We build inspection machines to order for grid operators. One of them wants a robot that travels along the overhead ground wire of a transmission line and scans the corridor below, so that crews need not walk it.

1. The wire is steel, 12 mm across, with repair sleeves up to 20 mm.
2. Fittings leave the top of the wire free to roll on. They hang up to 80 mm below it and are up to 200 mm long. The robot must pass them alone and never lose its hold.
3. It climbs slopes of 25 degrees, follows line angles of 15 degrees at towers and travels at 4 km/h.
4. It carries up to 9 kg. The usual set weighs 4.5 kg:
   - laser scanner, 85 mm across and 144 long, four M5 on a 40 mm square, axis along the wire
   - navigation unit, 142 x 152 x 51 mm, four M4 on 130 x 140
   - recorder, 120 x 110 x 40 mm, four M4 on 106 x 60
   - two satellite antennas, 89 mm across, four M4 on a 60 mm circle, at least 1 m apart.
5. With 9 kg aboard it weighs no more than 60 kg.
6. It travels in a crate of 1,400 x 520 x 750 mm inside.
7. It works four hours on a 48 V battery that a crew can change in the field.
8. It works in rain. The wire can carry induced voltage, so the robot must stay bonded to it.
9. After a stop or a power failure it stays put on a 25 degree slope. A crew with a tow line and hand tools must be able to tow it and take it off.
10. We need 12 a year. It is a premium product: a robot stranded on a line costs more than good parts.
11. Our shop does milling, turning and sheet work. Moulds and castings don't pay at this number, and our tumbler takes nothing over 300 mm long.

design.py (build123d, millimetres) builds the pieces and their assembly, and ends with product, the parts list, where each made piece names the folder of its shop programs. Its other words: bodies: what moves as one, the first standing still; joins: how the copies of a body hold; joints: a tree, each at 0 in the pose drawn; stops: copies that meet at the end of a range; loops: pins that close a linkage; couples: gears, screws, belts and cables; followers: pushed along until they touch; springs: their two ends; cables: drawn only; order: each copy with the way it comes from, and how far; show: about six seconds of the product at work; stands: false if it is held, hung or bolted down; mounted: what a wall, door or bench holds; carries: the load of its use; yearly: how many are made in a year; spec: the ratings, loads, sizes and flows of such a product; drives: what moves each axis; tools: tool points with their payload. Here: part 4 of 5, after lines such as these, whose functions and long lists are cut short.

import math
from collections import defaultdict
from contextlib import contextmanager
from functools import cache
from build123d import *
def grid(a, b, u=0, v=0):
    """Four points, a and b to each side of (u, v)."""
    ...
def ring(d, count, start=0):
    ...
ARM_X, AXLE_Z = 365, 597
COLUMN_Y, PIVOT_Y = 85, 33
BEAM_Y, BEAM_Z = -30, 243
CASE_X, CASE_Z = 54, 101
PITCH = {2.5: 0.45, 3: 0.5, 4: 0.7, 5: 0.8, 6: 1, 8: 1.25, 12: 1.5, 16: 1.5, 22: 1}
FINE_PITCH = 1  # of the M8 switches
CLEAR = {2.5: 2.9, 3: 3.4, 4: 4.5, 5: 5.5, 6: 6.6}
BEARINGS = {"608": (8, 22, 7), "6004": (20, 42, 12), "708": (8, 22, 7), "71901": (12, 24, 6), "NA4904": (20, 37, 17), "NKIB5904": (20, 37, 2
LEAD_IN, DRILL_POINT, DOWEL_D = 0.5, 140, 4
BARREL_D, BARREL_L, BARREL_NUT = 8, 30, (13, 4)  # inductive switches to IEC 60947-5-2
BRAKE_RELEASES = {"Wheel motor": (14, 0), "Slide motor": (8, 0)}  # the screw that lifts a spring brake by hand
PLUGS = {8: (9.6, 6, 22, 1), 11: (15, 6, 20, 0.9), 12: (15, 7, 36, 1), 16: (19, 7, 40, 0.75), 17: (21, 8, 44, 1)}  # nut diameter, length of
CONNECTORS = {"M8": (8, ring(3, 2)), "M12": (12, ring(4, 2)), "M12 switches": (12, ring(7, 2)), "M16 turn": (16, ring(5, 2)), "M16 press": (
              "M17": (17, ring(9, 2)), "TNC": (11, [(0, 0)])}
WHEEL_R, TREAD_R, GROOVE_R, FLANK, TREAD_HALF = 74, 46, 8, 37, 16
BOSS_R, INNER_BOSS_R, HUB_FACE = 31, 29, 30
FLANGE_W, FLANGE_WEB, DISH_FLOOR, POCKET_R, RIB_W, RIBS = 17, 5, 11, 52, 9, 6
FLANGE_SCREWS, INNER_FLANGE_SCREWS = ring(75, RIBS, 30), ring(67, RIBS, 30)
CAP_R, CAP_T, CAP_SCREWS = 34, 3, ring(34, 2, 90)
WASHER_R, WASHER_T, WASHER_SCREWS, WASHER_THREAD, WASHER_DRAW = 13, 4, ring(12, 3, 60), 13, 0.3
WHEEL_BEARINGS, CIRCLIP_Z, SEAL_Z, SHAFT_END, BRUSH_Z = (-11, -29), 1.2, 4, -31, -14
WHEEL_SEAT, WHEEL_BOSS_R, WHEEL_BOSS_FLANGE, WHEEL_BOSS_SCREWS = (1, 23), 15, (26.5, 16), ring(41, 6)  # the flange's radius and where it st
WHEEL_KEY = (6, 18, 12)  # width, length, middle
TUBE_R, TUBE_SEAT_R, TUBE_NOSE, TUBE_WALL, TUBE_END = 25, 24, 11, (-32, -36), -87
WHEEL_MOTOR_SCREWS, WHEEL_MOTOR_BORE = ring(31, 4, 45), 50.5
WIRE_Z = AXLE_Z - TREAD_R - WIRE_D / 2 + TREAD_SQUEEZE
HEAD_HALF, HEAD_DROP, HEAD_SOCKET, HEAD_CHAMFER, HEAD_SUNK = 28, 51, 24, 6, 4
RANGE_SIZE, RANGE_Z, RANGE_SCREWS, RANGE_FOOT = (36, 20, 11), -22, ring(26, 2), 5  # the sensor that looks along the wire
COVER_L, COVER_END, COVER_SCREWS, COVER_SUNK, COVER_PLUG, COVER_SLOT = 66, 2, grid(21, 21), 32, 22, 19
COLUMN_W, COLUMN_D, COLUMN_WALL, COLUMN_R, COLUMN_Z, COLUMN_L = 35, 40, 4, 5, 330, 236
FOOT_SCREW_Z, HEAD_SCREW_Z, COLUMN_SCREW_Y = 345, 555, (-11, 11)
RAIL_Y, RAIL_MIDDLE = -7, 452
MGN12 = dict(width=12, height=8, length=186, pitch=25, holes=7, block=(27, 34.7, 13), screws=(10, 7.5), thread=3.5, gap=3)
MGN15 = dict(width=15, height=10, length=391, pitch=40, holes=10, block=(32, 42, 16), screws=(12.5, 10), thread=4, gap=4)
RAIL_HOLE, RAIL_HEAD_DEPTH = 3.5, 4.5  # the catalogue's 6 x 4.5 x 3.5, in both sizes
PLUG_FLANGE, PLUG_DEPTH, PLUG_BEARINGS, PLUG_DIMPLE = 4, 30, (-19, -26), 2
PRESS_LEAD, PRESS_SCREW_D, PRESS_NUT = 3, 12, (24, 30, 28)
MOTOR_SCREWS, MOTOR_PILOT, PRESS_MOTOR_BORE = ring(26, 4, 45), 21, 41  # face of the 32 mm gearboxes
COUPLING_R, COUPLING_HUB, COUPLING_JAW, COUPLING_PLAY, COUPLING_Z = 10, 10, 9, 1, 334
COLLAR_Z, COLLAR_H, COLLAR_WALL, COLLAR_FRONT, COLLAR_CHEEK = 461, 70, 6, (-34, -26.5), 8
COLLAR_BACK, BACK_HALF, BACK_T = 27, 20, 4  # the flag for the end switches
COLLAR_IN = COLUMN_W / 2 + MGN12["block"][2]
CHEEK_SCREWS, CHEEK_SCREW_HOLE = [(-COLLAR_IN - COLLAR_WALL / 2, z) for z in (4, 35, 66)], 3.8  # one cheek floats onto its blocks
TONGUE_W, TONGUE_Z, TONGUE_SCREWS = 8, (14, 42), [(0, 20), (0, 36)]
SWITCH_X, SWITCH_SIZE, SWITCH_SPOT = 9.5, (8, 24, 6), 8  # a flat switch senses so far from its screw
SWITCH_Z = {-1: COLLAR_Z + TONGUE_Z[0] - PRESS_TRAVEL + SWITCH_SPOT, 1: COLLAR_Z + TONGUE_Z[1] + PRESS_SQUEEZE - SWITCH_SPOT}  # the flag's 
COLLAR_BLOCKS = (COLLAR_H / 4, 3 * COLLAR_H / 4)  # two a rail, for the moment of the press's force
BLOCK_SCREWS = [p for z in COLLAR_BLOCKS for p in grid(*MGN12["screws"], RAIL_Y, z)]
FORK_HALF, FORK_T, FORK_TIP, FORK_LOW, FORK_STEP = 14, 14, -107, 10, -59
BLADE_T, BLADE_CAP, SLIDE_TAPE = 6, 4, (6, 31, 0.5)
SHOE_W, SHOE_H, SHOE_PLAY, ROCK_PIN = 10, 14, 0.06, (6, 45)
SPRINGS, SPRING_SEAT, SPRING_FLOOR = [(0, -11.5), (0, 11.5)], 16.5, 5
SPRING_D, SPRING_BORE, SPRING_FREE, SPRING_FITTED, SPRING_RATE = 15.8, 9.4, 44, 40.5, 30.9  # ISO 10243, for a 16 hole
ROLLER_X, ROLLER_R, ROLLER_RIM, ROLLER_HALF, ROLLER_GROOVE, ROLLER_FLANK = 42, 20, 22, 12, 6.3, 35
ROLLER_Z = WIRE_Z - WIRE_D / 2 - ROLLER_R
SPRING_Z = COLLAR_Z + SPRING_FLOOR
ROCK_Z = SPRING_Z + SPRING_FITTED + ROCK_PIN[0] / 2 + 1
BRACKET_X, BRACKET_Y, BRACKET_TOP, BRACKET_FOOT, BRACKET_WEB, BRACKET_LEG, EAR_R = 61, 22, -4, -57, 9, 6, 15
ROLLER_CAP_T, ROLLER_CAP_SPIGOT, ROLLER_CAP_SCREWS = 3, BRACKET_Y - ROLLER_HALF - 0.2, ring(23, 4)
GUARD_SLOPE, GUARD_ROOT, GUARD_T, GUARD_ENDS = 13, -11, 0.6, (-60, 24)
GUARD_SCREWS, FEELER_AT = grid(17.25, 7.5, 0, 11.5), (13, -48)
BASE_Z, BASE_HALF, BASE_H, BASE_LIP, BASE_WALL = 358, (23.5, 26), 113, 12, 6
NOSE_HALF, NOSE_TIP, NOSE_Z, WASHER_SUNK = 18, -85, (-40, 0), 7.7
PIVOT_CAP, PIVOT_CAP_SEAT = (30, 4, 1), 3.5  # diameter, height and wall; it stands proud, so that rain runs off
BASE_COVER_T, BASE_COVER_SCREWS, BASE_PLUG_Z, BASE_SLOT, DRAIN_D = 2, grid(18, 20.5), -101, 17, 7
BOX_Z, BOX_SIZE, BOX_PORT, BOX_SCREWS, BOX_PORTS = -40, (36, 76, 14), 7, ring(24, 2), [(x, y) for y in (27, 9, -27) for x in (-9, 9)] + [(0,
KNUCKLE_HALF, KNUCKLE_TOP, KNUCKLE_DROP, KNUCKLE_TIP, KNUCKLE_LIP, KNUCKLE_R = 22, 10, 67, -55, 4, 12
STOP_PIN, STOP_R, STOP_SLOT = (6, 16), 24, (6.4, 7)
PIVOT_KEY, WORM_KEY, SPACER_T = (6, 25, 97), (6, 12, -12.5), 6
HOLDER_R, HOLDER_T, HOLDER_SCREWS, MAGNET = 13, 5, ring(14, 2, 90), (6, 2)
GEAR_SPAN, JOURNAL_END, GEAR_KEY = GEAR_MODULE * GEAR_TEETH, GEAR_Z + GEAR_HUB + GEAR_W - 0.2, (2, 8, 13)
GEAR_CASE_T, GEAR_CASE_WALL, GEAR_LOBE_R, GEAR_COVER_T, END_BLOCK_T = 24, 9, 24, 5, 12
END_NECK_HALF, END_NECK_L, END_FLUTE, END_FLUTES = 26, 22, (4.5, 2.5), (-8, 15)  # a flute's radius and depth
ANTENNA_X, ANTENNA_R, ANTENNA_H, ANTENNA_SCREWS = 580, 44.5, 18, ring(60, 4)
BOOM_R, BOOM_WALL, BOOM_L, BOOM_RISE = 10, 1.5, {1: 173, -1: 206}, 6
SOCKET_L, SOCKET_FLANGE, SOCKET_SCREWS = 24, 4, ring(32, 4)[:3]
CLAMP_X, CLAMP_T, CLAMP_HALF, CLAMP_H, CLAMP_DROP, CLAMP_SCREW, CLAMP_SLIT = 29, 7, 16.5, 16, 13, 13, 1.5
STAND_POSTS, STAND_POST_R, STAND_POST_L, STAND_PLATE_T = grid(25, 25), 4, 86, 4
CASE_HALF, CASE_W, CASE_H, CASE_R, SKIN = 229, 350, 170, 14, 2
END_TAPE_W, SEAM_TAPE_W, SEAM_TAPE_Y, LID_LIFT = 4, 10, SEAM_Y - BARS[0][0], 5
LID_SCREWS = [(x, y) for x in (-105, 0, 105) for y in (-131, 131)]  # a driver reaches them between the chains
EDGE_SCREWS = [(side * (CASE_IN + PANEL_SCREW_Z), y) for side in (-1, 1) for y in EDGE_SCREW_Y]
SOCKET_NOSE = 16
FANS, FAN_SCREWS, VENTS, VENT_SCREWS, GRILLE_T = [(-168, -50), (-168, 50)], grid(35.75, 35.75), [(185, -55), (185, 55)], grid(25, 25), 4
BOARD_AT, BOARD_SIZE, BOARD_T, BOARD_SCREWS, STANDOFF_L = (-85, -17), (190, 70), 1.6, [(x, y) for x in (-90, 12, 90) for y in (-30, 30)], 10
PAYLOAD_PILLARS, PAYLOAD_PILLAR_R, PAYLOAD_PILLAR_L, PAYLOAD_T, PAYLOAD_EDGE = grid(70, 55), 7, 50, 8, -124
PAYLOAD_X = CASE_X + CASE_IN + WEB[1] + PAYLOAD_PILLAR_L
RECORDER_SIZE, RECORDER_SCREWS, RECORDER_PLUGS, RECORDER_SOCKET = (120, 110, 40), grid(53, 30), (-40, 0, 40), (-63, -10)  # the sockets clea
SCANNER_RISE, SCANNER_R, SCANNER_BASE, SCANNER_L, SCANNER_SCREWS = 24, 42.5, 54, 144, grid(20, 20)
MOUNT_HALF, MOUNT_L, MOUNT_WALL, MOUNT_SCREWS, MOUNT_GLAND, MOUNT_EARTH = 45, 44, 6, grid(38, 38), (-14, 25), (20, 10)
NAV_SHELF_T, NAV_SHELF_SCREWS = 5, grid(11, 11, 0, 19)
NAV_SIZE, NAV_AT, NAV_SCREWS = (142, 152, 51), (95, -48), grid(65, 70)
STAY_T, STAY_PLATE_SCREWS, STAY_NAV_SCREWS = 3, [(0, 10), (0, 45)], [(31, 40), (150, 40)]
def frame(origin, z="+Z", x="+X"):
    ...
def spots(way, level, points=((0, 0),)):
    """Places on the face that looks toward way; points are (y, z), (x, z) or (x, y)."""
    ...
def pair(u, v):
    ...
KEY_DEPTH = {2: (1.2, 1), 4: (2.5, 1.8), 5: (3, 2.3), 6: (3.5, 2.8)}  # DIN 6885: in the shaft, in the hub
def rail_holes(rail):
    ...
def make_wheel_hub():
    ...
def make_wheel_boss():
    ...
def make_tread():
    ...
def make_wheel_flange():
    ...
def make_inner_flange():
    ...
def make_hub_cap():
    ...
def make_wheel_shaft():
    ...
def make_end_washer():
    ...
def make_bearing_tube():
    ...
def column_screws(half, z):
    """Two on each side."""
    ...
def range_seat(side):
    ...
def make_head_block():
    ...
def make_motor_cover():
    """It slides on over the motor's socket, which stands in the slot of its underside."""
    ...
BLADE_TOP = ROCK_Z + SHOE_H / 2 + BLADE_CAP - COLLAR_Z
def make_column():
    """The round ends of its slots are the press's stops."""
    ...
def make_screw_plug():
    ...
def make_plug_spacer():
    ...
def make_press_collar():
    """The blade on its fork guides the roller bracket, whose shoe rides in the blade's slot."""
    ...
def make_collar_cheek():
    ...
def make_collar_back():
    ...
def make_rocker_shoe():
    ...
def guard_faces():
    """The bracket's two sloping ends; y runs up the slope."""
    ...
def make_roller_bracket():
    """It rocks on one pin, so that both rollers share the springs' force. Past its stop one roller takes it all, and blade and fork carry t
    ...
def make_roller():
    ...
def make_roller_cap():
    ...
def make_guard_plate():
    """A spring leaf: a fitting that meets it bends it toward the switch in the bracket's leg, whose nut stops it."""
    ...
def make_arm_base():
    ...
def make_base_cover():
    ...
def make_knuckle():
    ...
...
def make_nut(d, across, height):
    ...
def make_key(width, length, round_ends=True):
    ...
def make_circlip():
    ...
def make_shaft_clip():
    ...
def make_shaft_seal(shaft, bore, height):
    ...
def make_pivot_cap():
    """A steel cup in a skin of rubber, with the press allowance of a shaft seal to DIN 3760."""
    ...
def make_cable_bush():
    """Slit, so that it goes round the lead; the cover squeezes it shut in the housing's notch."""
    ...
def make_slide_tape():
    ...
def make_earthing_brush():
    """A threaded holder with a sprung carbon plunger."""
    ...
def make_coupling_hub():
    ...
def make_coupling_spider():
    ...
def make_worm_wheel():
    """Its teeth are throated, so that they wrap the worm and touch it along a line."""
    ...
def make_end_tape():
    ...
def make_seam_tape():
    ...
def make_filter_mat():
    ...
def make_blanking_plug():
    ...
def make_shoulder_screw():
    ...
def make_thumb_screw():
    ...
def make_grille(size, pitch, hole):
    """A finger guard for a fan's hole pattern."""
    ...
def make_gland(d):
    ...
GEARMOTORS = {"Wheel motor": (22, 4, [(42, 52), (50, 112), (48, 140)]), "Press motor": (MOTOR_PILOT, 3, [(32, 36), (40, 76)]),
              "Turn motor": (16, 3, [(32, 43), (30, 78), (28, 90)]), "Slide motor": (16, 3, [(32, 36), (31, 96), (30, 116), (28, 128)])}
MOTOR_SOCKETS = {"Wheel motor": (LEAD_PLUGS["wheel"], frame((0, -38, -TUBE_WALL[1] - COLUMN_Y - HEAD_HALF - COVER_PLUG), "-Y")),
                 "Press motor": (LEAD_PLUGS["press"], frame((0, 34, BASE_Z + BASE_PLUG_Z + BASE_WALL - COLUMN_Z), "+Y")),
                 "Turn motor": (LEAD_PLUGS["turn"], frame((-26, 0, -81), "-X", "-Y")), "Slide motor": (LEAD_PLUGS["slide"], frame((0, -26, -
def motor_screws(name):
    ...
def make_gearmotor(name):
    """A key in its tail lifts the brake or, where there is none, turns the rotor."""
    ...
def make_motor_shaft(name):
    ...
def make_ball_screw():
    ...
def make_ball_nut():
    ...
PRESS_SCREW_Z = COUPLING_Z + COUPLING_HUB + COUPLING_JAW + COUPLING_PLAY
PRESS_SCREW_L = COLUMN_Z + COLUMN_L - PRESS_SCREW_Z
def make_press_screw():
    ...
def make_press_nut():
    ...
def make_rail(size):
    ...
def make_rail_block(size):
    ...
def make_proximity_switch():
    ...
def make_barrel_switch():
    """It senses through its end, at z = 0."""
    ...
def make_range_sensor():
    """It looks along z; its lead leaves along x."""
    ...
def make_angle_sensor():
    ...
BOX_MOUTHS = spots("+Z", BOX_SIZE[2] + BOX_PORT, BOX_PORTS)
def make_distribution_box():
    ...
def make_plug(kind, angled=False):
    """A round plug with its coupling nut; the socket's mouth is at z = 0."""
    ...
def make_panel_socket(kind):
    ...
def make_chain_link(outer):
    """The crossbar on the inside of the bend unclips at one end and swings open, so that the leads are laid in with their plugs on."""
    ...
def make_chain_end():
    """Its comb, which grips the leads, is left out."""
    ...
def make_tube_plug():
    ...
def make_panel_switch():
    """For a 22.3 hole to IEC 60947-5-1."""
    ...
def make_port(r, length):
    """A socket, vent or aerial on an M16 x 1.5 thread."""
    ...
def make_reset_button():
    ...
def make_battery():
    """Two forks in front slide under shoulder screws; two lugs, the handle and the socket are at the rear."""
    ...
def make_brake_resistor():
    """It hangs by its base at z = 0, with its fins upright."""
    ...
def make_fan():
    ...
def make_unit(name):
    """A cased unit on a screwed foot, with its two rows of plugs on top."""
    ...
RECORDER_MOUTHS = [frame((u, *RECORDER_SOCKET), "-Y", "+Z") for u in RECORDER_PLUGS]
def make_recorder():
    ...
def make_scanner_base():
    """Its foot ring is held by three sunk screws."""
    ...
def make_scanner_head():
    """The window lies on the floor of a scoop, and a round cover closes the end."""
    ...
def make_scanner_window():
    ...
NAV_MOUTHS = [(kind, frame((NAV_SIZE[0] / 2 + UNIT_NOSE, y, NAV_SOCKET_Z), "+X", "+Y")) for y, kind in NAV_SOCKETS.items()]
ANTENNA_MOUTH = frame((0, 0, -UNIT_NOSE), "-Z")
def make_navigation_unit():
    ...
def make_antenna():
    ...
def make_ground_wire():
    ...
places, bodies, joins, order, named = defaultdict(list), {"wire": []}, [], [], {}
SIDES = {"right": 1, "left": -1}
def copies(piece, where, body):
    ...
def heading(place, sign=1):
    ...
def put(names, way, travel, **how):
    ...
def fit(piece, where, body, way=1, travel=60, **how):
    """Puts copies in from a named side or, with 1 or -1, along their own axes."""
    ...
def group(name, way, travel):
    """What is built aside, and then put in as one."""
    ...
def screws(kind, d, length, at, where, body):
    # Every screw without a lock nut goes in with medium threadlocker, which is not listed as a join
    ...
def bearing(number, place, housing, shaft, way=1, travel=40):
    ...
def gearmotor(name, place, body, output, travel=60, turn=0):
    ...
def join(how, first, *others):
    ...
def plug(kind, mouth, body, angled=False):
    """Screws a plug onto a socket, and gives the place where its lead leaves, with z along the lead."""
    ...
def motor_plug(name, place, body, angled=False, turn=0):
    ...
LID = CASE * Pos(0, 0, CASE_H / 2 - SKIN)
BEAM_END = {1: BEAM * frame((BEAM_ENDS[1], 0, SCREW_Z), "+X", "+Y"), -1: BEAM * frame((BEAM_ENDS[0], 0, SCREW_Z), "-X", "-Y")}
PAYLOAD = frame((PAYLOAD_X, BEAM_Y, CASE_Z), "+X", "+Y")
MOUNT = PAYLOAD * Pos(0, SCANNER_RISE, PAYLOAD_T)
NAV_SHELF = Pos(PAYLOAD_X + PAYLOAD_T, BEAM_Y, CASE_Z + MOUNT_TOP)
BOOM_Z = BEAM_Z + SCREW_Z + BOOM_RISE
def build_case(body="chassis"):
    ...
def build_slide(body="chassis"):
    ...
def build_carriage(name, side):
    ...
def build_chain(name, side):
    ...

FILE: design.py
def build_arm(name, side):
    arm, screw, collar, shoe, bracket = (f"{name} {part}" for part in ("arm", "press screw", "collar", "shoe", "bracket"))
    at = lambda z, y=COLUMN_Y: Pos(side * ARM_X, y, z)
    base, column, top, sleeve_at, cradle, motor = at(BASE_Z), at(COLUMN_Z), at(COLUMN_Z + COLUMN_L), at(COLLAR_Z), at(ROLLER_Z, 0), at(COLUMN_Z - BASE_WALL)
    box, set_screw = base * frame((0, BASE_HALF[1], BOX_Z), "+Y", "-X"), spots("+X", 8.5, [(0, COUPLING_HUB / 2)])
    with group(f"{name} base", "+Z", 130):
        nose = fit("Arm base", base, arm)
        with group(f"{name} press drive", "-Z", 140):
            gearmotor("Press motor", motor, arm, screw)
            fit("Coupling hub", at(COUPLING_Z), screw)
            screws("Set", 4, 5, at(COUPLING_Z), set_screw, screw)
        screws("Cap", 3, 12, column, spots("+Z", 0, MOTOR_SCREWS), arm)
        fit("Coupling spider", at(COUPLING_Z + COUPLING_HUB), screw)
        fit("Base cover", base * Pos(0, 0, -BASE_H - BASE_COVER_T), arm, -1)
        screws("Button", 3, 8, base, spots("-Z", -BASE_H - BASE_COVER_T, BASE_COVER_SCREWS), arm)
        named[name, "press"] = motor_plug("Press motor", motor, arm, True, 90 - 90 * side)
        fit("Distribution box", box, arm)
        screws("Cap", 3, 12, box, spots("+Z", 8, BOX_SCREWS), arm)
        named[name, "ports"] = [plug("M8", box * mouth, arm) for mouth in BOX_MOUTHS]
    washer = at(BASE_Z + NOSE_Z[1] - WASHER_SUNK, PIVOT_Y)
    fit("End washer", washer, arm)
    screws("Button", 5, 16, washer, spots("+Z", WASHER_T, WASHER_SCREWS), arm)
    join("press", nose, fit("Pivot cap", at(BASE_Z + NOSE_Z[1] - PIVOT_CAP_SEAT, PIVOT_Y), arm))  # over a recess and keyway packed with grease
    with group(f"{name} column", "+Z", 260):
        fit("Column", column, arm)
        for s, way, across in ((1, "+X", "+Y"), (-1, "-X", "-Y")):
            rail = at(RAIL_MIDDLE) * frame((s * COLUMN_W / 2, RAIL_Y, 0), way, across)
            fit("Column rail", rail, arm)
            screws("Cap", 3, 8, rail, spots("+Z", MGN12["height"] - RAIL_HEAD_DEPTH, [(0, v) for v in rail_holes(MGN12)]), arm)
            for z in COLLAR_BLOCKS:
                fit("Column rail block", rail * Pos(0, COLLAR_Z + z - RAIL_MIDDLE), collar, "+Z", 120)
        fit("Proximity switch", [at(z) * frame((SWITCH_X, COLUMN_D / 2, 0), "+Y") for z in SWITCH_Z.values()], arm)
        screws("Cap", 3, 6, at(0), spots("+Y", COLUMN_D / 2 + SWITCH_SIZE[2] - 3.2, [(SWITCH_X, z) for z in SWITCH_Z.values()]), arm)
    screws("Button", 4, 12, base, column_screws(BASE_HALF[0], FOOT_SCREW_Z - BASE_Z), arm)
    with group(f"{name} screw", "+Z", 260):  # it hangs from the plug, and its coupling takes up the column's length
        put(copies("Press screw", at(PRESS_SCREW_Z), screw) + copies("Press nut", at(COLLAR_Z + sum(TONGUE_Z) / 2), collar), "+Z", 60)
        hub = at(PRESS_SCREW_Z + COUPLING_HUB) * frame((0, 0, 0), "-Z", "+Y")
        fit("Coupling hub", hub, screw, "-Z")
        screws("Set", 4, 5, hub, set_screw, screw)
        with group(f"{name} plug", "+Z", 60):
            fit("Screw plug", top, arm)
            for z in reversed(PLUG_BEARINGS):  # back to back
                bearing("708", top * Pos(0, 0, z), arm, screw)
        fit("Spacer washer", top * Pos(0, 0, PLUG_BEARINGS[0] + 7), screw)
        fit("Lock nut M8", top * Pos(0, 0, PLUG_BEARINGS[0] + 8), screw)
    fit("Plug spacer", top * Pos(0, 0, PLUG_BEARINGS[0] + 7), arm)
    with group(f"{name} collar", "-Y", 100):
        blade = fit("Press collar", sleeve_at, collar)
        width, length, _ = SLIDE_TAPE
        tapes = [sleeve_at * s for way, y in (("+Y", BLADE_T / 2), ("-Y", -BLADE_T / 2)) for s in spots(way, y - COLUMN_Y, pair(FORK_HALF - 2.5 - width / 2, BLADE_TOP - 1.5 - length / 2))]
        join("glue", blade, fit("Slide tape", tapes, collar, travel=10))
    outer = COLLAR_IN + COLLAR_WALL - 3
    screws("Cap", 3, 6, sleeve_at, spots("+X", outer, BLOCK_SCREWS), collar)
    fit("Collar cheek", sleeve_at, collar, "-X")
    screws("Cap", 3, 6, sleeve_at, spots("-X", -outer, BLOCK_SCREWS), collar)
    screws("Button", 3, 16, sleeve_at, spots("-Y", COLLAR_FRONT[0], CHEEK_SCREWS), collar)
    screws("Cap", 4, 25, sleeve_at, spots("-Y", COLLAR_FRONT[0], TONGUE_SCREWS), collar)
    fit("Collar back", sleeve_at * Pos(0, COLLAR_BACK), collar, "+Y")
    screws("Button", 4, 20, sleeve_at, spots("+Y", COLLAR_BACK + BACK_T, TONGUE_SCREWS), collar)
    pin = at(ROCK_Z, 0) * frame((0, 0, 0), "+Y")
    fit("Rocker shoe", pin, shoe, "-Y", 20)
    named[name, "springs"] = fit("Press spring", [at(SPRING_Z, y) for _, y in SPRINGS], collar, travel=100)
    with group(f"{name} bracket", "+Z", 130):
        cradle_copy = fit("Roller bracket", cradle, bracket)
        for end, x in (("front", ROLLER_X), ("rear", -ROLLER_X)):
            roller, axle = f"{name} {end} roller", cradle * frame((x, 0, 0), "-Y")
            with group(roller, "+Z", 60):
                named[roller] = fit("Roller", axle, roller)
                bearing("608", axle * Pos(0, 0, ROLLER_HALF - 7), roller, bracket)
                bearing("608", axle * Pos(0, 0, -ROLLER_HALF), roller, bracket, -1)
            fit("Roller pin", axle * Pos(0, 0, -20), bracket)
            for cap in (axle * Pos(0, 0, BRACKET_Y), axle * Rot(180, 0, 0) * Pos(0, 0, BRACKET_Y)):
                fit("Roller cap", cap, bracket)
                screws("Cap", 2.5, 8, cap, spots("+Z", ROLLER_CAP_T, ROLLER_CAP_SCREWS), bracket)
        for way, s in (("+X", 1), ("-X", -1)):
            fit("Barrel switch", cradle * spots(way, s * (BRACKET_X + BARREL_NUT[1] - 0.3), [FEELER_AT])[0], bracket, travel=40)
            fit("Barrel nut", cradle * spots(way, s * BRACKET_X, [FEELER_AT])[0], bracket, travel=20)
        for face in guard_faces():
            fit("Guard plate", cradle * face, bracket)
            screws("Button", 3, 6, cradle * face, spots("+Z", GUARD_T, GUARD_SCREWS), bracket)
    join("press", cradle_copy, fit("Rock pin", pin * Pos(0, 0, -BRACKET_Y), bracket, "-Y"))
    build_head(name, side)


def build_head(name, side):
    arm, wheel = f"{name} arm", f"{name} wheel"
    head, axle = Pos(side * ARM_X, COLUMN_Y, AXLE_Z), frame((side * ARM_X, 0, AXLE_Z), "-Y")
    with group(f"{name} head", "+Z", 160):
        block = fit("Head block", head, arm)
        join("press", block, fit("Bearing tube", axle, arm, travel=80))  # shrunk in, with the block at 150 C
        gearmotor("Wheel motor", axle * Pos(0, 0, TUBE_WALL[1]), arm, wheel, 120)
        screws("Button", 4, 10, axle, spots("+Z", TUBE_WALL[0], WHEEL_MOTOR_SCREWS), arm)
        with group(f"{name} wheel shaft", "-Y", 70):
            fit("Wheel shaft", axle, wheel)
            bearing("6004", axle * Pos(0, 0, WHEEL_BEARINGS[0]), arm, wheel)
            bearing("6004", axle * Pos(0, 0, WHEEL_BEARINGS[1]), arm, wheel, -1)
            fit("Key 6x18", axle * Pos(10 - KEY_DEPTH[6][0], 0, WHEEL_KEY[2]), wheel, "+X", 40)
        fit("Circlip", axle * Pos(0, 0, CIRCLIP_Z), arm)
        join("press", [f"Bearing tube-{len(places['Bearing tube'])}"], fit("Shaft seal", axle * Pos(0, 0, SEAL_Z), arm))
        fit("Earthing brush", axle * spots("+X", TUBE_R, [(0, BRUSH_Z)])[0], arm, travel=20)
        fit("Wheel boss", axle, wheel)
        fit("End washer", axle * Pos(0, 0, WHEEL_SEAT[1]), wheel)
        screws("Button", 5, 16, axle, spots("+Z", WHEEL_SEAT[1] + WASHER_T, WASHER_SCREWS), wheel)
        with group(wheel, "-Y", 80):
            hub = fit("Wheel hub", axle, wheel)
            join("glue", hub, fit("Tread", axle, wheel, -1))  # a maker of wheels casts it on; here a turned ring is bonded with a conductive adhesive
            for piece, turn, holes in (("Wheel flange", Rot(0, 0, 90 - 90 * side), FLANGE_SCREWS), ("Inner flange", Rot(180, 0, 0), INNER_FLANGE_SCREWS)):
                fit(piece, axle * turn * Pos(0, 0, TREAD_HALF), wheel)
                screws("Button", 4, 10, axle * turn, spots("+Z", TREAD_HALF + FLANGE_WEB, holes), wheel)
        screws("Countersunk", 5, 12, axle, spots("+Z", HUB_FACE, WHEEL_BOSS_SCREWS), wheel)
        fit("Hub cap", axle * Pos(0, 0, HUB_FACE), wheel)
        screws("Countersunk", 3, 8, axle, spots("+Z", HUB_FACE + CAP_T, CAP_SCREWS), wheel)
        cover = head * frame((0, HEAD_HALF, 0), "+Y")
        join("snap", fit("Motor cover", cover, arm), fit("Blanking plug", cover * Pos(*BRAKE_RELEASES["Wheel motor"], COVER_L), arm, travel=20))
        screws("Cap", 3, 40, cover, spots("+Z", COVER_L - COVER_SUNK, COVER_SCREWS), arm)
        named[name, "wheel"] = motor_plug("Wheel motor", axle * Pos(0, 0, TUBE_WALL[1]), arm)
        fit("Range sensor", head * range_seat(side), arm)
        screws("Cap", 3, 10, head * range_seat(side), spots("+Z", RANGE_FOOT, RANGE_SCREWS), arm)
    screws("Cap", 4, 12, head, column_screws(HEAD_HALF - HEAD_SUNK, HEAD_SCREW_Z - AXLE_Z), arm)


def build_payload(body="chassis"):
    nav, stay = NAV_SHELF * Pos(*NAV_AT, NAV_SHELF_T), frame((PAYLOAD_X + PAYLOAD_T / 2, BEAM_Y + PAYLOAD_EDGE, CASE_Z + MOUNT_TOP), "-Y")
    with group("scanning set", "+X", 350):
        fit("Scanner block", MOUNT, body)
        scanner = MOUNT * Pos(0, 0, MOUNT_L)
        put(copies("Scanner base", scanner, body) + copies("Scanner head", scanner, "scanner head") + copies("Scanner window", scanner, "scanner head"), "+X", 40)
        screws("Cap", 5, 16, MOUNT, spots("-Z", MOUNT_L - 8, SCANNER_SCREWS), body)
        fit("Payload plate", PAYLOAD, body, -1)
        screws("Countersunk", 5, 16, MOUNT, spots("-Z", -PAYLOAD_T, MOUNT_SCREWS), body)
        fit("Recorder", PAYLOAD, body, -1)
        screws("Cap", 4, 16, PAYLOAD, spots("+Z", PAYLOAD_T, RECORDER_SCREWS), body)
        named["recorder"] = [plug("M12", PAYLOAD * mouth, body, True) for mouth in RECORDER_MOUTHS]
        fit("Cable gland M12", MOUNT * spots("-X", -MOUNT_HALF, [MOUNT_GLAND])[0], body)
        screws("Button", 5, 6, MOUNT, spots("-X", -MOUNT_HALF, [MOUNT_EARTH]), body)
        fit("Navigation shelf", NAV_SHELF, body, travel=80)
        screws("Countersunk", 4, 10, NAV_SHELF, spots("+Z", NAV_SHELF_T, nav_shelf_screws()), body)
        fit("Navigation unit", nav, body)
        screws("Cap", 4, 55, nav, spots("+Z", NAV_SIZE[2], NAV_SCREWS), body)
        named["navigation"] = [plug(kind, nav * mouth, body) for kind, mouth in NAV_MOUTHS]
        fit("Stay", stay, body)
        screws("Button", 4, 10, stay, spots("+Z", STAY_T, STAY_PLATE_SCREWS), body)
        screws("Button", 3, 8, stay, spots("+Z", STAY_T, STAY_NAV_SCREWS), body)
    screws("Cap", 5, 16, PAYLOAD, spots("+Z", PAYLOAD_T, PAYLOAD_PILLARS), body)


def build_antenna(name, side, body="chassis"):
    socket = BEAM_END[side] * Pos(0, BOOM_RISE, END_BLOCK_T + END_NECK_L if side > 0 else GEAR_CASE_T + GEAR_COVER_T)
    stand = Pos(side * ANTENNA_X, BEAM_Y, BOOM_Z + CLAMP_H)
    top = stand * Pos(0, 0, STAND_PLATE_T + STAND_POST_L)
    with group(f"{name} boom", heading(socket), 60):
        flange = fit("Boom socket", socket, body)
        tube = fit(f"{name.title()} boom", socket, body)
        join("glue", flange, tube)
        join("press", tube, fit("Tube plug", socket * Pos(0, 0, BOOM_L[side]), body))
    screws("Cap", 3, 8, socket, spots("+Z", SOCKET_FLANGE, SOCKET_SCREWS), body)
    with group(f"{name} stand", heading(socket), 90):
        fit("Stand base", stand, body)
        clamps = fit("Boom clamp", [stand * frame((x, 0, -CLAMP_H), "+X", "+Y") for x in (-CLAMP_X, CLAMP_X)], body, "-Z")
        screws("Button", 3, 10, stand, spots("+Z", STAND_PLATE_T, grid(CLAMP_X, CLAMP_SCREW)), body)
        with group(f"{name} antenna", "+Z", 40):
            fit("Stand top", top, body)
            fit("Stand post", [stand * s for s in spots("+Z", STAND_PLATE_T, STAND_POSTS)], body, -1)
            screws("Countersunk", 4, 12, top, spots("+Z", STAND_PLATE_T, STAND_POSTS), body)
            fit("Antenna", top * Pos(0, 0, STAND_PLATE_T), body)
            screws("Button", 4, 10, top, spots("-Z", 0, ANTENNA_SCREWS), body)
            named[name, "antenna"] = plug("TNC", top * Pos(0, 0, STAND_PLATE_T) * ANTENNA_MOUTH, body)
        screws("Cap", 4, 12, stand, spots("-Z", 0, STAND_POSTS), body)
    screws("Cap", 3, 20, stand, spots("-Z", -CLAMP_H - CLAMP_DROP, pair(CLAMP_X, -CLAMP_SCREW)), body)
    join("clamp", tube, clamps)


def build_lid(body="chassis"):
    """No lead passes through it: it is lifted clear of the side panel and slides out to the front, under the beam."""
    order.append({"put": copies("Lid", LID, body), "path": [[0, 0, LID_LIFT], [0, -CASE_W, 0]]})
    fit("Sealing screw", [LID * s for s in spots("+Z", SKIN, LID_SCREWS)], body, travel=25)
    screws("Button", 3, 8, LID, spots("+Z", SKIN, EDGE_SCREWS), body)


build_case()
build_slide()
for arm_name, arm_side in SIDES.items():
    build_carriage(arm_name, arm_side)
    build_chain(arm_name, arm_side)
    build_arm(arm_name, arm_side)
build_payload()
for arm_name, arm_side in SIDES.items():
    build_antenna(arm_name, arm_side)
build_lid()
fit("Ground wire", Pos(0, 0, WIRE_Z), "wire", "+X", 1400)


def laid(piece, shape):
    return [place * shape for place in places[piece]]


if __name__ == "__main__":
    assembly = Compound(children=[
        *laid("Left end plate", make_left_end_plate()),  # Left end plate
        *laid("End tape", make_end_tape()),  # End tape
        *laid("Case bar", make_case_bar()),  # Case bar
        *laid("Seam tape", make_seam_tape()),  # Seam tape
        *laid("Right end plate", make_right_end_plate()),  # Right end plate
        *laid("Payload pillar", make_payload_pillar()),  # Payload pillar
        *laid("Stop button", make_panel_switch()),  # Stop button
        *laid("Switch nut", make_nut(22, 26, 4)),  # Switch nut
        *laid("Radio aerial", make_port(5, 50)),  # Radio aerial
        *laid("Cable gland M16", make_gland(16)),  # Cable gland M16
        *laid("Main switch", make_panel_switch()),  # Main switch
        *laid("Breather vent", make_port(7.5, 19)),  # Breather vent
        *laid("Charging socket", make_port(7.5, 26)),  # Charging socket
        *laid("Panel socket M17", make_panel_socket("M17")),  # Panel socket M17
        *laid("Panel socket M16 turn", make_panel_socket("M16 turn")),  # Panel socket M16 turn
        *laid("Panel socket M16 press", make_panel_socket("M16 press")),  # Panel socket M16 press

        *laid("Panel socket M16 slide", make_panel_socket("M16 slide")),  # Panel socket M16 slide
        *laid("Panel socket M12", make_panel_socket("M12")),  # Panel socket M12
        *laid("Panel socket M12 switches", make_panel_socket("M12 switches")),  # Panel socket M12 switches
        *laid("Reset button", make_reset_button()),  # Reset button
        *laid("Floor", make_floor()),  # Floor
        *laid("Filter mat", make_filter_mat()),  # Filter mat
        *laid("Vent grille", make_grille(60, VENT_SCREWS[0][0], CLEAR[3])),  # Vent grille
        *laid("Fan grille", make_grille(80, FAN_SCREWS[0][0], CLEAR[4])),  # Fan grille
        *laid("Battery runner", make_battery_runner()),  # Battery runner
        *laid("Battery", make_battery()),  # Battery
        *laid("Thumb screw", make_thumb_screw()),  # Thumb screw
        *laid("Contactor", make_unit("Contactor")),  # Contactor
        *laid("Fan", make_fan()),  # Fan
        *laid("Lock nut M4", make_nut(4, 7, 5)),  # Lock nut M4
        *laid("Brake resistor", make_brake_resistor()),  # Brake resistor
        *laid("Tilt sensor", make_unit("Tilt sensor")),  # Tilt sensor
        *laid("Shelf pillar", make_shelf_pillar()),  # Shelf pillar
        *laid("Shelf", make_shelf()),  # Shelf
        *laid("Standoff", make_ring(3, 4.2, STANDOFF_L)),  # Standoff
        *laid("Power board", make_power_board()),  # Power board
        *laid("Servo drive", make_unit("Servo drive")),  # Servo drive
        *laid("Computer", make_unit("Computer")),  # Computer
        *laid("Converter", make_unit("Converter")),  # Converter
        *laid("Radio", make_unit("Radio")),  # Radio
        *laid("Side panel", make_side_panel()),  # Side panel
        *laid("Blanking plug", make_blanking_plug()),  # Blanking plug
        *laid("Lid", make_lid()),  # Lid
        *laid("Sealing screw", make_screw("Button", 4, 10)),  # Sealing screw
        *laid("Guard frame", make_guard_frame()),  # Guard frame
        *laid("Guard lug", make_guard_lug()),  # Guard lug
        *laid("Handle", make_handle()),  # Handle
        *laid("Plug M17", make_plug("M17")),  # Plug M17
        *laid("Plug M16 turn", make_plug("M16 turn")),  # Plug M16 turn
        *laid("Plug M16 press", make_plug("M16 press")),  # Plug M16 press
        *laid("Plug M16 slide", make_plug("M16 slide")),  # Plug M16 slide
        *laid("Plug M12", make_plug("M12")),  # Plug M12
        *laid("Plug M12 switches", make_plug("M12 switches")),  # Plug M12 switches
        *laid("Plug M8", make_plug("M8")),  # Plug M8
        *laid("Plug TNC", make_plug("TNC")),  # Plug TNC
        *laid("Angled plug M17", make_plug("M17", True)),  # Angled plug M17
        *laid("Angled plug M16 turn", make_plug("M16 turn", True)),  # Angled plug M16 turn
        *laid("Angled plug M16 press", make_plug("M16 press", True)),  # Angled plug M16 press
        *laid("Angled plug M12", make_plug("M12", True)),  # Angled plug M12
        *laid("Beam", make_beam()),  # Beam
        *laid("Barrel switch", make_barrel_switch()),  # Barrel switch
        *laid("Barrel nut", make_nut(BARREL_D, *BARREL_NUT)),  # Barrel nut
        *laid("Dowel 4x12", make_ring(0, DOWEL_D, 12, 0.4)),  # Dowel 4x12
        *laid("Proximity switch", make_proximity_switch()),  # Proximity switch
        *laid("Beam rail", make_rail(15)),  # Beam rail
        *laid("Right hanger", make_right_hanger()),  # Right hanger
        *laid("Left hanger", make_left_hanger()),  # Left hanger
        *laid("Ball screw", make_ball_screw()),  # Ball screw
        *laid("Ball nut", make_ball_nut()),  # Ball nut
        *laid("Nut hanger", make_nut_hanger()),  # Nut hanger
        *laid("Beam rail block", make_rail_block(15)),  # Beam rail block
        *laid("Gear case", make_gear_case()),  # Gear case
        *laid("Bearing 608 outer", make_bearing("608", True)),  # Bearing 608 outer
        *laid("Bearing 608 inner", make_bearing("608", False)),  # Bearing 608 inner
        *laid("Thrust cap", make_thrust_cap()),  # Thrust cap
        *laid("Slide motor", make_gearmotor("Slide motor")),  # Slide motor
        *laid("Slide motor shaft", make_motor_shaft("Slide motor")),  # Slide motor shaft
        *laid("Key 2x8", make_key(2, 8)),  # Key 2x8
        *laid("Slide gear", make_slide_gear()),  # Slide gear
        *laid("Gear washer", make_ring(4.3, 12, 1)),  # Gear washer
        *laid("Gear cover", make_gear_cover()),  # Gear cover
        *laid("Shaft clip 8", make_shaft_clip()),  # Shaft clip 8
        *laid("End block", make_end_block()),  # End block
        *laid("Carriage", make_carriage()),  # Carriage
        *laid("Scraper", make_scraper()),  # Scraper
        *laid("Knuckle", make_knuckle()),  # Knuckle
        *laid("Stop pin", make_ring(0, *STOP_PIN, 0.6)),  # Stop pin
        *laid("Pivot seal", make_shaft_seal(24, 32, KNUCKLE_LIP)),  # Pivot seal
        *laid("Dowel 4x16", make_ring(0, DOWEL_D, 16, 0.4)),  # Dowel 4x16
        *laid("Bearing NA4904 outer", make_bearing("NA4904", True)),  # Bearing NA4904 outer
        *laid("Bearing NA4904 inner", make_bearing("NA4904", False)),  # Bearing NA4904 inner
        *laid("Bearing NKIB5904 outer", make_bearing("NKIB5904", True)),  # Bearing NKIB5904 outer
        *laid("Bearing NKIB5904 inner", make_bearing("NKIB5904", False)),  # Bearing NKIB5904 inner
        *laid("Outer sleeve", make_outer_sleeve()),  # Outer sleeve
        *laid("Pivot sleeve", make_pivot_sleeve()),  # Pivot sleeve
        *laid("Worm housing", make_worm_housing()),  # Worm housing
        *laid("Pivot shaft", make_pivot_shaft()),  # Pivot shaft
        *laid("Key 6x12", make_key(6, 12, False)),  # Key 6x12
        *laid("Worm wheel", make_worm_wheel()),  # Worm wheel
        *laid("Magnet holder", make_magnet_holder()),  # Magnet holder
        *laid("Sensor magnet", make_ring(0, *MAGNET)),  # Sensor magnet
        *laid("Worm", make_worm()),  # Worm
        *laid("Bearing 71901 outer", make_bearing("71901", True)),  # Bearing 71901 outer
        *laid("Bearing 71901 inner", make_bearing("71901", False)),  # Bearing 71901 inner
        *laid("Motor plate", make_motor_plate()),  # Motor plate
        *laid("Turn motor", make_gearmotor("Turn motor")),  # Turn motor
        *laid("Turn motor shaft", make_motor_shaft("Turn motor")),  # Turn motor shaft
        *laid("Worm cover", make_worm_cover()),  # Worm cover
        *laid("Angle sensor", make_angle_sensor()),  # Angle sensor
        *laid("Cable bush", make_cable_bush()),  # Cable bush
        *laid("Distribution box", make_distribution_box()),  # Distribution box
        *laid("Pivot spacer", make_pivot_spacer()),  # Pivot spacer
        *laid("Key 6x25", make_key(6, 25)),  # Key 6x25
        *laid("Chain post", make_chain_post()),  # Chain post
        *laid("Chain end", make_chain_end()),  # Chain end
        *laid("Chain inner link", make_chain_link(False)),  # Chain inner link
        *laid("Chain outer link", make_chain_link(True)),  # Chain outer link
        *laid("Arm base", make_arm_base()),  # Arm base
        *laid("Press motor", make_gearmotor("Press motor")),  # Press motor
        *laid("Press motor shaft", make_motor_shaft("Press motor")),  # Press motor shaft
        *laid("Coupling hub", make_coupling_hub()),  # Coupling hub
        *laid("Coupling spider", make_coupling_spider()),  # Coupling spider
        *laid("Press screw", make_press_screw()),  # Press screw
        *laid("Base cover", make_base_cover()),  # Base cover
        *laid("Cable gland M12", make_gland(12)),  # Cable gland M12
        *laid("End washer", make_end_washer()),  # End washer
        *laid("Pivot cap", make_pivot_cap()),  # Pivot cap
        *laid("Press nut", make_press_nut()),  # Press nut
        *laid("Column", make_column()),  # Column
        *laid("Column rail", make_rail(12)),  # Column rail
        *laid("Column rail block", make_rail_block(12)),  # Column rail block
        *laid("Screw plug", make_screw_plug()),  # Screw plug
        *laid("Bearing 708 outer", make_bearing("708", True)),  # Bearing 708 outer
        *laid("Bearing 708 inner", make_bearing("708", False)),  # Bearing 708 inner
        *laid("Spacer washer", make_ring(8.1, 12, 1)),  # Spacer washer
        *laid("Lock nut M8", make_nut(8, 13, 9.2)),  # Lock nut M8
        *laid("Plug spacer", make_plug_spacer()),  # Plug spacer
        *laid("Press collar", make_press_collar()),  # Press collar
        *laid("Slide tape", make_slide_tape()),  # Slide tape
        *laid("Collar cheek", make_collar_cheek()),  # Collar cheek
        *laid("Collar back", make_collar_back()),  # Collar back
        *laid("Rocker shoe", make_rocker_shoe()),  # Rocker shoe
        *laid("Press spring", make_ring(SPRING_BORE, SPRING_D, SPRING_FITTED)),  # Press spring
        *laid("Roller bracket", make_roller_bracket()),  # Roller bracket
        *laid("Rock pin", make_ring(0, *ROCK_PIN, 0.6)),  # Rock pin
        *laid("Roller", make_roller()),  # Roller
        *laid("Roller pin", make_ring(0, 8, 40, 0.6)),  # Roller pin
        *laid("Roller cap", make_roller_cap()),  # Roller cap
        *laid("Guard plate", make_guard_plate()),  # Guard plate
        *laid("Shoulder screw", make_shoulder_screw()),  # Shoulder screw
        *laid("Head block", make_head_block()),  # Head block
        *laid("Bearing tube", make_bearing_tube()),  # Bearing tube
        *laid("Wheel motor", make_gearmotor("Wheel motor")),  # Wheel motor
        *laid("Wheel motor shaft", make_motor_shaft("Wheel motor")),  # Wheel motor shaft
        *laid("Wheel shaft", make_wheel_shaft()),  # Wheel shaft
        *laid("Bearing 6004 outer", make_bearing("6004", True)),  # Bearing 6004 outer
        *laid("Bearing 6004 inner", make_bearing("6004", False)),  # Bearing 6004 inner
        *laid("Circlip", make_circlip()),  # Circlip
        *laid("Shaft seal", make_shaft_seal(2 * WHEEL_BOSS_R, 42, 7)),  # Shaft seal
        *laid("Earthing brush", make_earthing_brush()),  # Earthing brush
        *laid("Key 6x18", make_key(6, 18)),  # Key 6x18
        *laid("Wheel boss", make_wheel_boss()),  # Wheel boss
        *laid("Wheel hub", make_wheel_hub()),  # Wheel hub
        *laid("Tread", make_tread()),  # Tread
        *laid("Wheel flange", make_wheel_flange()),  # Wheel flange
        *laid("Inner flange", make_inner_flange()),  # Inner flange
        *laid("Hub cap", make_hub_cap()),  # Hub cap
        *laid("Motor cover", make_motor_cover()),  # Motor cover
        *laid("Range sensor", make_range_sensor()),  # Range sensor
        *laid("Scanner block", make_scanner_block()),  # Scanner block
        *laid("Scanner base", make_scanner_base()),  # Scanner base
        *laid("Scanner head", make_scanner_head()),  # Scanner head
        *laid("Scanner window", make_scanner_window()),  # Scanner window
        *laid("Payload plate", make_payload_plate()),  # Payload plate
        *laid("Recorder", make_recorder()),  # Recorder
        *laid("Navigation shelf", make_nav_shelf()),  # Navigation shelf
        *laid("Navigation unit", make_navigation_unit()),  # Navigation unit
        *laid("Stay", make_stay()),  # Stay
        *laid("Boom socket", make_boom_socket()),  # Boom socket
        *laid("Right boom", make_right_boom()),  # Right boom
        *laid("Tube plug", make_tube_plug()),  # Tube plug
        *laid("Stand base", make_stand_base()),  # Stand base
        *laid("Boom clamp", make_boom_clamp()),  # Boom clamp
        *laid("Stand top", make_stand_top()),  # Stand top
        *laid("Stand post", make_stand_post()),  # Stand post
        *laid("Antenna", make_antenna()),  # Antenna
        *laid("Left boom", make_left_boom()),  # Left boom
        *laid("Ground wire", make_ground_wire()),  # Ground wire
        *laid("Button screw M3x6", make_screw("Button", 3, 6)),  # Button screw M3x6
        *laid("Button screw M3x8", make_screw("Button", 3, 8)),  # Button screw M3x8
        *laid("Button screw M3x10", make_screw("Button", 3, 10)),  # Button screw M3x10
        *laid("Button screw M3x16", make_screw("Button", 3, 16)),  # Button screw M3x16
        *laid("Button screw M4x8", make_screw("Button", 4, 8)),  # Button screw M4x8
        *laid("Button screw M4x10", make_screw("Button", 4, 10)),  # Button screw M4x10
        *laid("Button screw M4x12", make_screw("Button", 4, 12)),  # Button screw M4x12
        *laid("Button screw M4x20", make_screw("Button", 4, 20)),  # Button screw M4x20
        *laid("Button screw M4x40", make_screw("Button", 4, 40)),  # Button screw M4x40
        *laid("Button screw M5x6", make_screw("Button", 5, 6)),  # Button screw M5x6
        *laid("Button screw M5x12", make_screw("Button", 5, 12)),  # Button screw M5x12
        *laid("Button screw M5x16", make_screw("Button", 5, 16)),  # Button screw M5x16
        *laid("Cap screw M2.5x8", make_screw("Cap", 2.5, 8)),  # Cap screw M2.5x8
        *laid("Cap screw M3x6", make_screw("Cap", 3, 6)),  # Cap screw M3x6
        *laid("Cap screw M3x8", make_screw("Cap", 3, 8)),  # Cap screw M3x8
        *laid("Cap screw M3x10", make_screw("Cap", 3, 10)),  # Cap screw M3x10
        *laid("Cap screw M3x12", make_screw("Cap", 3, 12)),  # Cap screw M3x12
        *laid("Cap screw M3x20", make_screw("Cap", 3, 20)),  # Cap screw M3x20
        *laid("Cap screw M3x40", make_screw("Cap", 3, 40)),  # Cap screw M3x40
        *laid("Cap screw M4x10", make_screw("Cap", 4, 10)),  # Cap screw M4x10
        *laid("Cap screw M4x12", make_screw("Cap", 4, 12)),  # Cap screw M4x12
        *laid("Cap screw M4x16", make_screw("Cap", 4, 16)),  # Cap screw M4x16
        *laid("Cap screw M4x20", make_screw("Cap", 4, 20)),  # Cap screw M4x20
        *laid("Cap screw M4x25", make_screw("Cap", 4, 25)),  # Cap screw M4x25
        *laid("Cap screw M4x55", make_screw("Cap", 4, 55)),  # Cap screw M4x55
        *laid("Cap screw M5x12", make_screw("Cap", 5, 12)),  # Cap screw M5x12
        *laid("Cap screw M5x16", make_screw("Cap", 5, 16)),  # Cap screw M5x16
        *laid("Cap screw M5x20", make_screw("Cap", 5, 20)),  # Cap screw M5x20
        *laid("Cap screw M5x30", make_screw("Cap", 5, 30)),  # Cap screw M5x30
        *laid("Cap screw M5x40", make_screw("Cap", 5, 40)),  # Cap screw M5x40
        *laid("Cap screw M6x12", make_screw("Cap", 6, 12)),  # Cap screw M6x12
        *laid("Cap screw M6x20", make_screw("Cap", 6, 20)),  # Cap screw M6x20
        *laid("Countersunk screw M3x8", make_screw("Countersunk", 3, 8)),  # Countersunk screw M3x8
        *laid("Countersunk screw M3x10", make_screw("Countersunk", 3, 10)),  # Countersunk screw M3x10
        *laid("Countersunk screw M3x12", make_screw("Countersunk", 3, 12)),  # Countersunk screw M3x12
        *laid("Countersunk screw M4x10", make_screw("Countersunk", 4, 10)),  # Countersunk screw M4x10
        *laid("Countersunk screw M4x12", make_screw("Countersunk", 4, 12)),  # Countersunk screw M4x12
        *laid("Countersunk screw M5x12", make_screw("Countersunk", 5, 12)),  # Countersunk screw M5x12
        *laid("Countersunk screw M5x16", make_screw("Countersunk", 5, 16)),  # Countersunk screw M5x16
        *laid("Set screw M3x4", make_screw("Set", 3, 4)),  # Set screw M3x4
        *laid("Set screw M4x5", make_screw("Set", 4, 5)),  # Set screw M4x5
    ])


# ---------------------------------------------------------------- product

BLACK, SILVER, LIGHT, GREY, STEEL = "#232325 paint", "aluminium", "#c9c9c7 paint", "#a3a59f paint", "stainless steel"
ALU, SHEET, SHAFT_STEEL = "aluminium 6061-T6", "aluminium 5052-H32", "alloy steel 42CrMo4"
MADE = {
    (ALU, "#232325 anodised aluminium"): ["Bearing tube", "Head block", "Press collar", "Collar cheek", "Collar back", "Arm base", "Base cover", "Knuckle", "Worm housing", "Worm cover", "Motor plate", "Beam", "Carriage", "Nut hanger",
                   "Gear case", "Thrust cap", "Gear cover", "Left hanger", "Right hanger", "Chain post", "Right boom", "Left boom", "Stand base", "Stand top", "Payload plate", "Payload pillar", "Navigation shelf",
                   "Scraper", "Boom socket"],
    (ALU, "#3a3a40 anodised aluminium"): ["Motor cover"],
    ("aluminium 7075-T6", "#c9c9cb anodised aluminium"): ["Column"],
    (ALU, SILVER): ["Wheel hub", "Screw plug", "End block", "Stand post", "Case bar", "Battery runner", "Shelf pillar", "Stay", "Magnet holder"],
    (ALU, LIGHT): ["Hub cap", "Roller bracket", "Roller cap", "Left end plate", "Right end plate", "Scanner block"],
    ("stainless spring steel 301", STEEL): ["Guard plate"],
    (ALU, "#8c1c2c anodised aluminium"): ["Boom clamp"],
    (SHEET, GREY): ["Side panel", "Lid", "Floor"],
    (SHEET, SILVER): ["Shelf"],
    ("acetal (POM)", "#dcd9d6 plastic"): ["Wheel flange", "Inner flange", "Roller"],
    ("TPU", "#252223 rubber"): ["Tread"],  # a carbon-filled, conductive cast polyurethane of 95 Shore A
    (SHAFT_STEEL, "blackened steel"): ["Wheel shaft", "Pivot shaft", "Worm"],
    ("steel C45", "blackened steel"): ["Slide gear"],
    ("phosphor bronze", "bronze"): ["Rocker shoe"],
    ("stainless steel 303", STEEL): ["Wheel boss", "End washer", "Pivot spacer", "Pivot sleeve", "Outer sleeve", "Plug spacer"],
    ("stainless steel 304", STEEL): ["Guard frame", "Handle", "Guard lug"],
    ("FR4", "green plastic"): ["Power board"],
}
STANDARD = {"Cap": "ISO4762", "Button": "ISO7380", "Countersunk": "ISO10642", "Set": "ISO4026"}


def threads(where, d, depth, male=False, pitch=None):
    return [{"male": male, "d": d, "pitch": pitch or PITCH[d], "from": list(s.position), "to": list((s * Pos(0, 0, -depth)).position)} for s in where]


def coupling_threads(kind, *mouths, male=True):
    """A socket's threads, or a plug's."""
    d, _ = CONNECTORS[kind]
    return threads(mouths, d, PLUGS[d][1] + male, male, PLUGS[d][3])


def bought(name, grams, finish=STEEL, material="steel", **more):
    return {"bought": name, "grams": grams, "finish": finish, "material": material, **more}


def motor_pieces(piece, name, grams, shaft_grams):
    shaft = threads(spots("+Z", JOURNAL_END), 4, 10) if piece == "Slide motor" else []
    socket = coupling_threads(*MOTOR_SOCKETS[piece])
    return {piece: bought(name, grams, "#2c2c30 paint", threads=threads(spots("+Z", 0, motor_screws(piece)), GEARMOTORS[piece][1], 8) + socket), piece + " shaft": bought(name, shaft_grams, threads=shaft)}


def connector_pieces(kind, rating, plug_grams, socket_grams=0, wired="moulded on its lead"):
    """Those of a kind's plugs and panel sockets that the robot has."""
    look = (STEEL, "brass") if kind == "TNC" else ("black plastic", "PA6")
    found = {f"{form} {kind}": bought(f"{form.lower()} {rating}, {wired}, IP67", plug_grams, *look, threads=coupling_threads(kind, Pos(), male=False)) for form in ("Plug", "Angled plug")}
    found[f"Panel socket {kind}"] = bought(f"panel socket {rating}, on an M16 thread, IP67", socket_grams, threads=PORT_THREAD + coupling_threads(kind, Pos(0, 0, SOCKET_NOSE)))
    return {name: piece for name, piece in found.items() if name in places}


def rail_pieces(piece, name, rail, grams):
    return {piece: bought(name, grams[0]), piece + " block": bought(name, grams[1], threads=threads(spots("+Z", rail["block"][2], grid(*rail["screws"])), 3, rail["thread"]))}


BALL_SCREW, LEAD_SCREW = "stainless ball screw 12 x 5, right and left hand, machined ends, with two nuts with wipers", "lead screw Tr12 x 3, machined ends, with bronze block nut"
SCANNER = "32-beam laser scanner with spin motor, 12 V 12 W"
CHAIN = "energy chain 15 x 30 inside, pitch 25, R48, with crossbars that snap open along the inner radius, pivoting end brackets and strain relief"
SPECIAL_BEARINGS = {"708": ("sealed angular contact ball bearing 708, 8 x 22 x 7", 9, 3), "71901": ("sealed angular contact ball bearing 71901, 12 x 24 x 6", 8, 3),
                    "NA4904": ("needle roller bearing NA4904, 20 x 37 x 17", 55, 20), "NKIB5904": ("combined needle roller and ball bearing NKIB5904, 20 x 37 x 25, outer ring 23 wide", 80, 30)}
PORT_THREAD = threads(spots("+Z", 0), 16, 8, True)
pieces = {
    **{name: {"folder": name.lower().replace(" ", "_"), "material": material, "finish": finish} for (material, finish), names in MADE.items() for name in names},
    **{name: {"bought": f"{STANDARD[name.split()[0]]} {name.split()[2]}", "finish": STEEL} for name in places if name.split()[0] in STANDARD and " screw M" in name},
    **{f"Bearing {number} {part}": bought(SPECIAL_BEARINGS[number][0], SPECIAL_BEARINGS[number][k]) if number in SPECIAL_BEARINGS else {"bought": f"BEARING {number}"}
       for number in BEARINGS for k, part in enumerate(("outer", "inner"), 1)},
    **motor_pieces("Wheel motor", "brushless servo motor 48 V 200 W 6000 rpm of 50 mm with 26:1 gearhead of 42 mm, spring brake 0.8 N m with hand release screw, 500-line encoder and M17 socket, IP65; the gearhead bears emergency stops of 30 N m", 1330, 30),
    **motor_pieces("Press motor", "brushless servo motor 48 V 50 W 6000 rpm of 40 mm with 21:1 gearhead of 32 mm, encoder, hexagon in the rotor's tail and 14-pole M16 socket, IP65", 400, 12),
    **motor_pieces("Turn motor", "brushless servo motor 48 V 20 W 6000 rpm with 86:1 gearhead of 32 mm, encoder, hexagon in the rotor's tail and 12-pole M16 socket, IP65", 370, 7),
    **motor_pieces("Slide motor", "brushless servo motor 48 V 60 W 5000 rpm with 14:1 gearhead of 32 mm, spring brake 0.1 N m with hand release screw, encoder and 19-pole M16 socket, IP65", 560, 12),
    **rail_pieces("Beam rail", f"stainless linear guide MGN15C, {MGN15['length']} long, two blocks", MGN15, (412, 59)),
    **rail_pieces("Column rail", f"stainless linear guide MGN12C, {MGN12['length']} long, two blocks", MGN12, (117, 34)),
    "Ball screw": bought(BALL_SCREW, 620, threads=threads(spots("+Z", JOURNAL_END), 4, 10)),
    "Ball nut": bought(BALL_SCREW, 95),
    "Press screw": bought(LEAD_SCREW, 140, threads=threads(spots("+Z", PRESS_SCREW_L), 8, 13, True)),
    "Press nut": bought(LEAD_SCREW, 140, "bronze", "bronze", threads=threads(spots("+Y", PRESS_NUT[1] / 2, ring(16, 2, 90)) + spots("-Y", -PRESS_NUT[1] / 2, ring(16, 2, 90)), 4, 8)),
    "Lock nut M8": {"bought": "ISO7040 M8"},
    "Lock nut M4": {"bought": "ISO10511 M4"},
    "Spacer washer": bought("precision spacer washer 8 x 12 x 1", 0.5),
    "Worm wheel": bought("throated worm wheel, module 1.5, 36 teeth, right hand, bore 20 with keyway", 220, "bronze", "bronze"),
    "Coupling hub": bought("hub of a jaw coupling of 20 mm, bore 8", 9, SILVER, "aluminium", threads=threads(spots("+X", COUPLING_R, [(0, COUPLING_HUB / 2)]), 4, COUPLING_R - 4)),
    "Coupling spider": bought("spider of a jaw coupling of 20 mm, 98 Shore A", 2, "#b02820 rubber", "TPU"),
    "Press spring": bought(f"die spring ISO 10243, 16 x {SPRING_FREE} free length, {SPRING_RATE} N/mm", 22, "blackened steel", "spring steel"),
    "Slide tape": bought("self-adhesive polymer sliding tape 6 x 0.5", 0.1, "#d8c890 plastic", "UHMWPE"),
    "Earthing brush": bought("shaft earthing brush, sprung silver graphite, in an M4 holder", 1, "brass", "brass", threads=threads(spots("+Z", 0), 4, 8, True)),
    "Sealing screw": bought("button head sealing screw M4 x 10 with O-ring", 1.4, threads=threads(spots("+Z", 0), 4, 10, True)),
    "Gear washer": bought("washer DIN 9021 M4", 0.8),
    **{name: {"bought": f"ISO2338 {size}"} for name, size in (("Roller pin", "8x40"), ("Rock pin", "6x45"), ("Stop pin", "6x16"), ("Dowel 4x12", "4x12"), ("Dowel 4x16", "4x16"))},
    "Standoff": {"bought": f"STANDOFF M3x{STANDOFF_L}"},
    "Sensor magnet": bought("diametrally magnetised neodymium magnet 6 x 2", 0.4),
    "Cable gland M12": {"bought": "GLAND M12", "finish": "black plastic"},
    "Cable gland M16": {"bought": "GLAND M16", "finish": "black plastic"},
    "Shoulder screw": bought("shoulder screw ISO 7379 8 x 10 M6", 11, threads=threads(spots("+Z", 0), 6, 11, True)),
    "Thumb screw": bought("knurled thumb screw DIN 464 M6 x 20", 28, threads=threads(spots("+Z", 0), 6, 20, True)),
    **{f"Key {w}x{length}": bought(f"parallel key DIN 6885 {form} {w} x {w} x {length}", round(w * w * length * 0.0074, 1))
       for (w, length, _), form in ((WHEEL_KEY, "A"), (WORM_KEY, "B"), (PIVOT_KEY, "A"), (GEAR_KEY, "A"))},
    **connector_pieces("M17", "M17, hybrid, power contacts 250 V 20 A", 40, 26),
    **connector_pieces("M16 turn", "M16, 12-pole, 60 V 3 A", 28, 22),
    **connector_pieces("M16 press", "M16, 14-pole, 60 V 3 A", 28, 22),
    **connector_pieces("M16 slide", "M16, 19-pole, 60 V 3 A", 28, 22),
    **connector_pieces("M12", "M12, A-coded, 12-pole, 30 V 1.5 A", 14, 18),
    **connector_pieces("M12 switches", "M12, B-coded, 5-pole, 60 V 4 A", 14, 18, "field-wired, with a gland for two leads"),
    **connector_pieces("M8", "M8, keyed, 30 V", 4),
    **connector_pieces("TNC", "TNC, 50 ohm", 12),
    "Chain end": bought(CHAIN, 7, "black plastic", "PA6"),
    "Chain inner link": bought(CHAIN, 6, "black plastic", "PA6"),
    "Chain outer link": bought(CHAIN, 6, "black plastic", "PA6"),
    "Fan grille": bought("finger guard for an 80 mm fan", 12, "black plastic", "PA6"),
    "Vent grille": bought("finger guard for a 60 mm vent", 8, "black plastic", "PA6"),
    "End tape": bought("self-adhesive EPDM foam tape 4 x 2", 1.5, "black rubber", "foam"),
    "Seam tape": bought("self-adhesive EPDM foam tape 10 x 2", 1.5, "black rubber", "foam"),
    "Filter mat": bought("open-cell filter mat 52 x 52 x 5 with an adhesive rim", 0.5, "black rubber", "foam"),
    "Blanking plug": bought("rubber blanking plug for a 5.5 hole", 0.15, "black rubber", "rubber EPDM"),
    "Tube plug": bought("tube end plug 20 x 1.5", 1.5, "black plastic", "LDPE"),
    "Cable bush": bought("slit rubber grommet for a 3 mm lead in a 6 x 7 notch", 0.6, "black rubber", "rubber EPDM"),
    "Circlip": bought("circlip DIN 472 42 x 1.75", 5, "blackened steel", "spring steel", flexible=True),
    "Shaft clip 8": bought("circlip DIN 471 8 x 0.8", 0.2, "blackened steel", "spring steel", flexible=True),
    "Shaft seal": bought("radial shaft seal 30 x 42 x 7", 9, "black rubber", "rubber NBR"),
    "Pivot seal": bought("radial shaft seal 24 x 32 x 4", 3, "black rubber", "rubber NBR"),
    "Pivot cap": bought("rubber-covered sealing end cap 30 x 4", 5, "black rubber", "rubber NBR"),
    "Range sensor": bought("ultrasonic range sensor, flat, 24 V 0.5 W, 0.1 to 1 m in a cone of 30 degrees, IP67", 15, "black plastic", "PBT"),
    "Barrel switch": bought("inductive proximity switch M8 x 1 x 30, flush, 24 V, 2 mm on all metals, IP67", 8, threads=threads(spots("+Z", 0), BARREL_D, BARREL_L, True, FINE_PITCH)),
    "Barrel nut": {"bought": "ISO4035 M8x1", "finish": STEEL},
    "Proximity switch": bought("inductive proximity switch, flat, 24 V, 2.5 mm on all metals, IP67", 8, "black plastic", "PBT"),
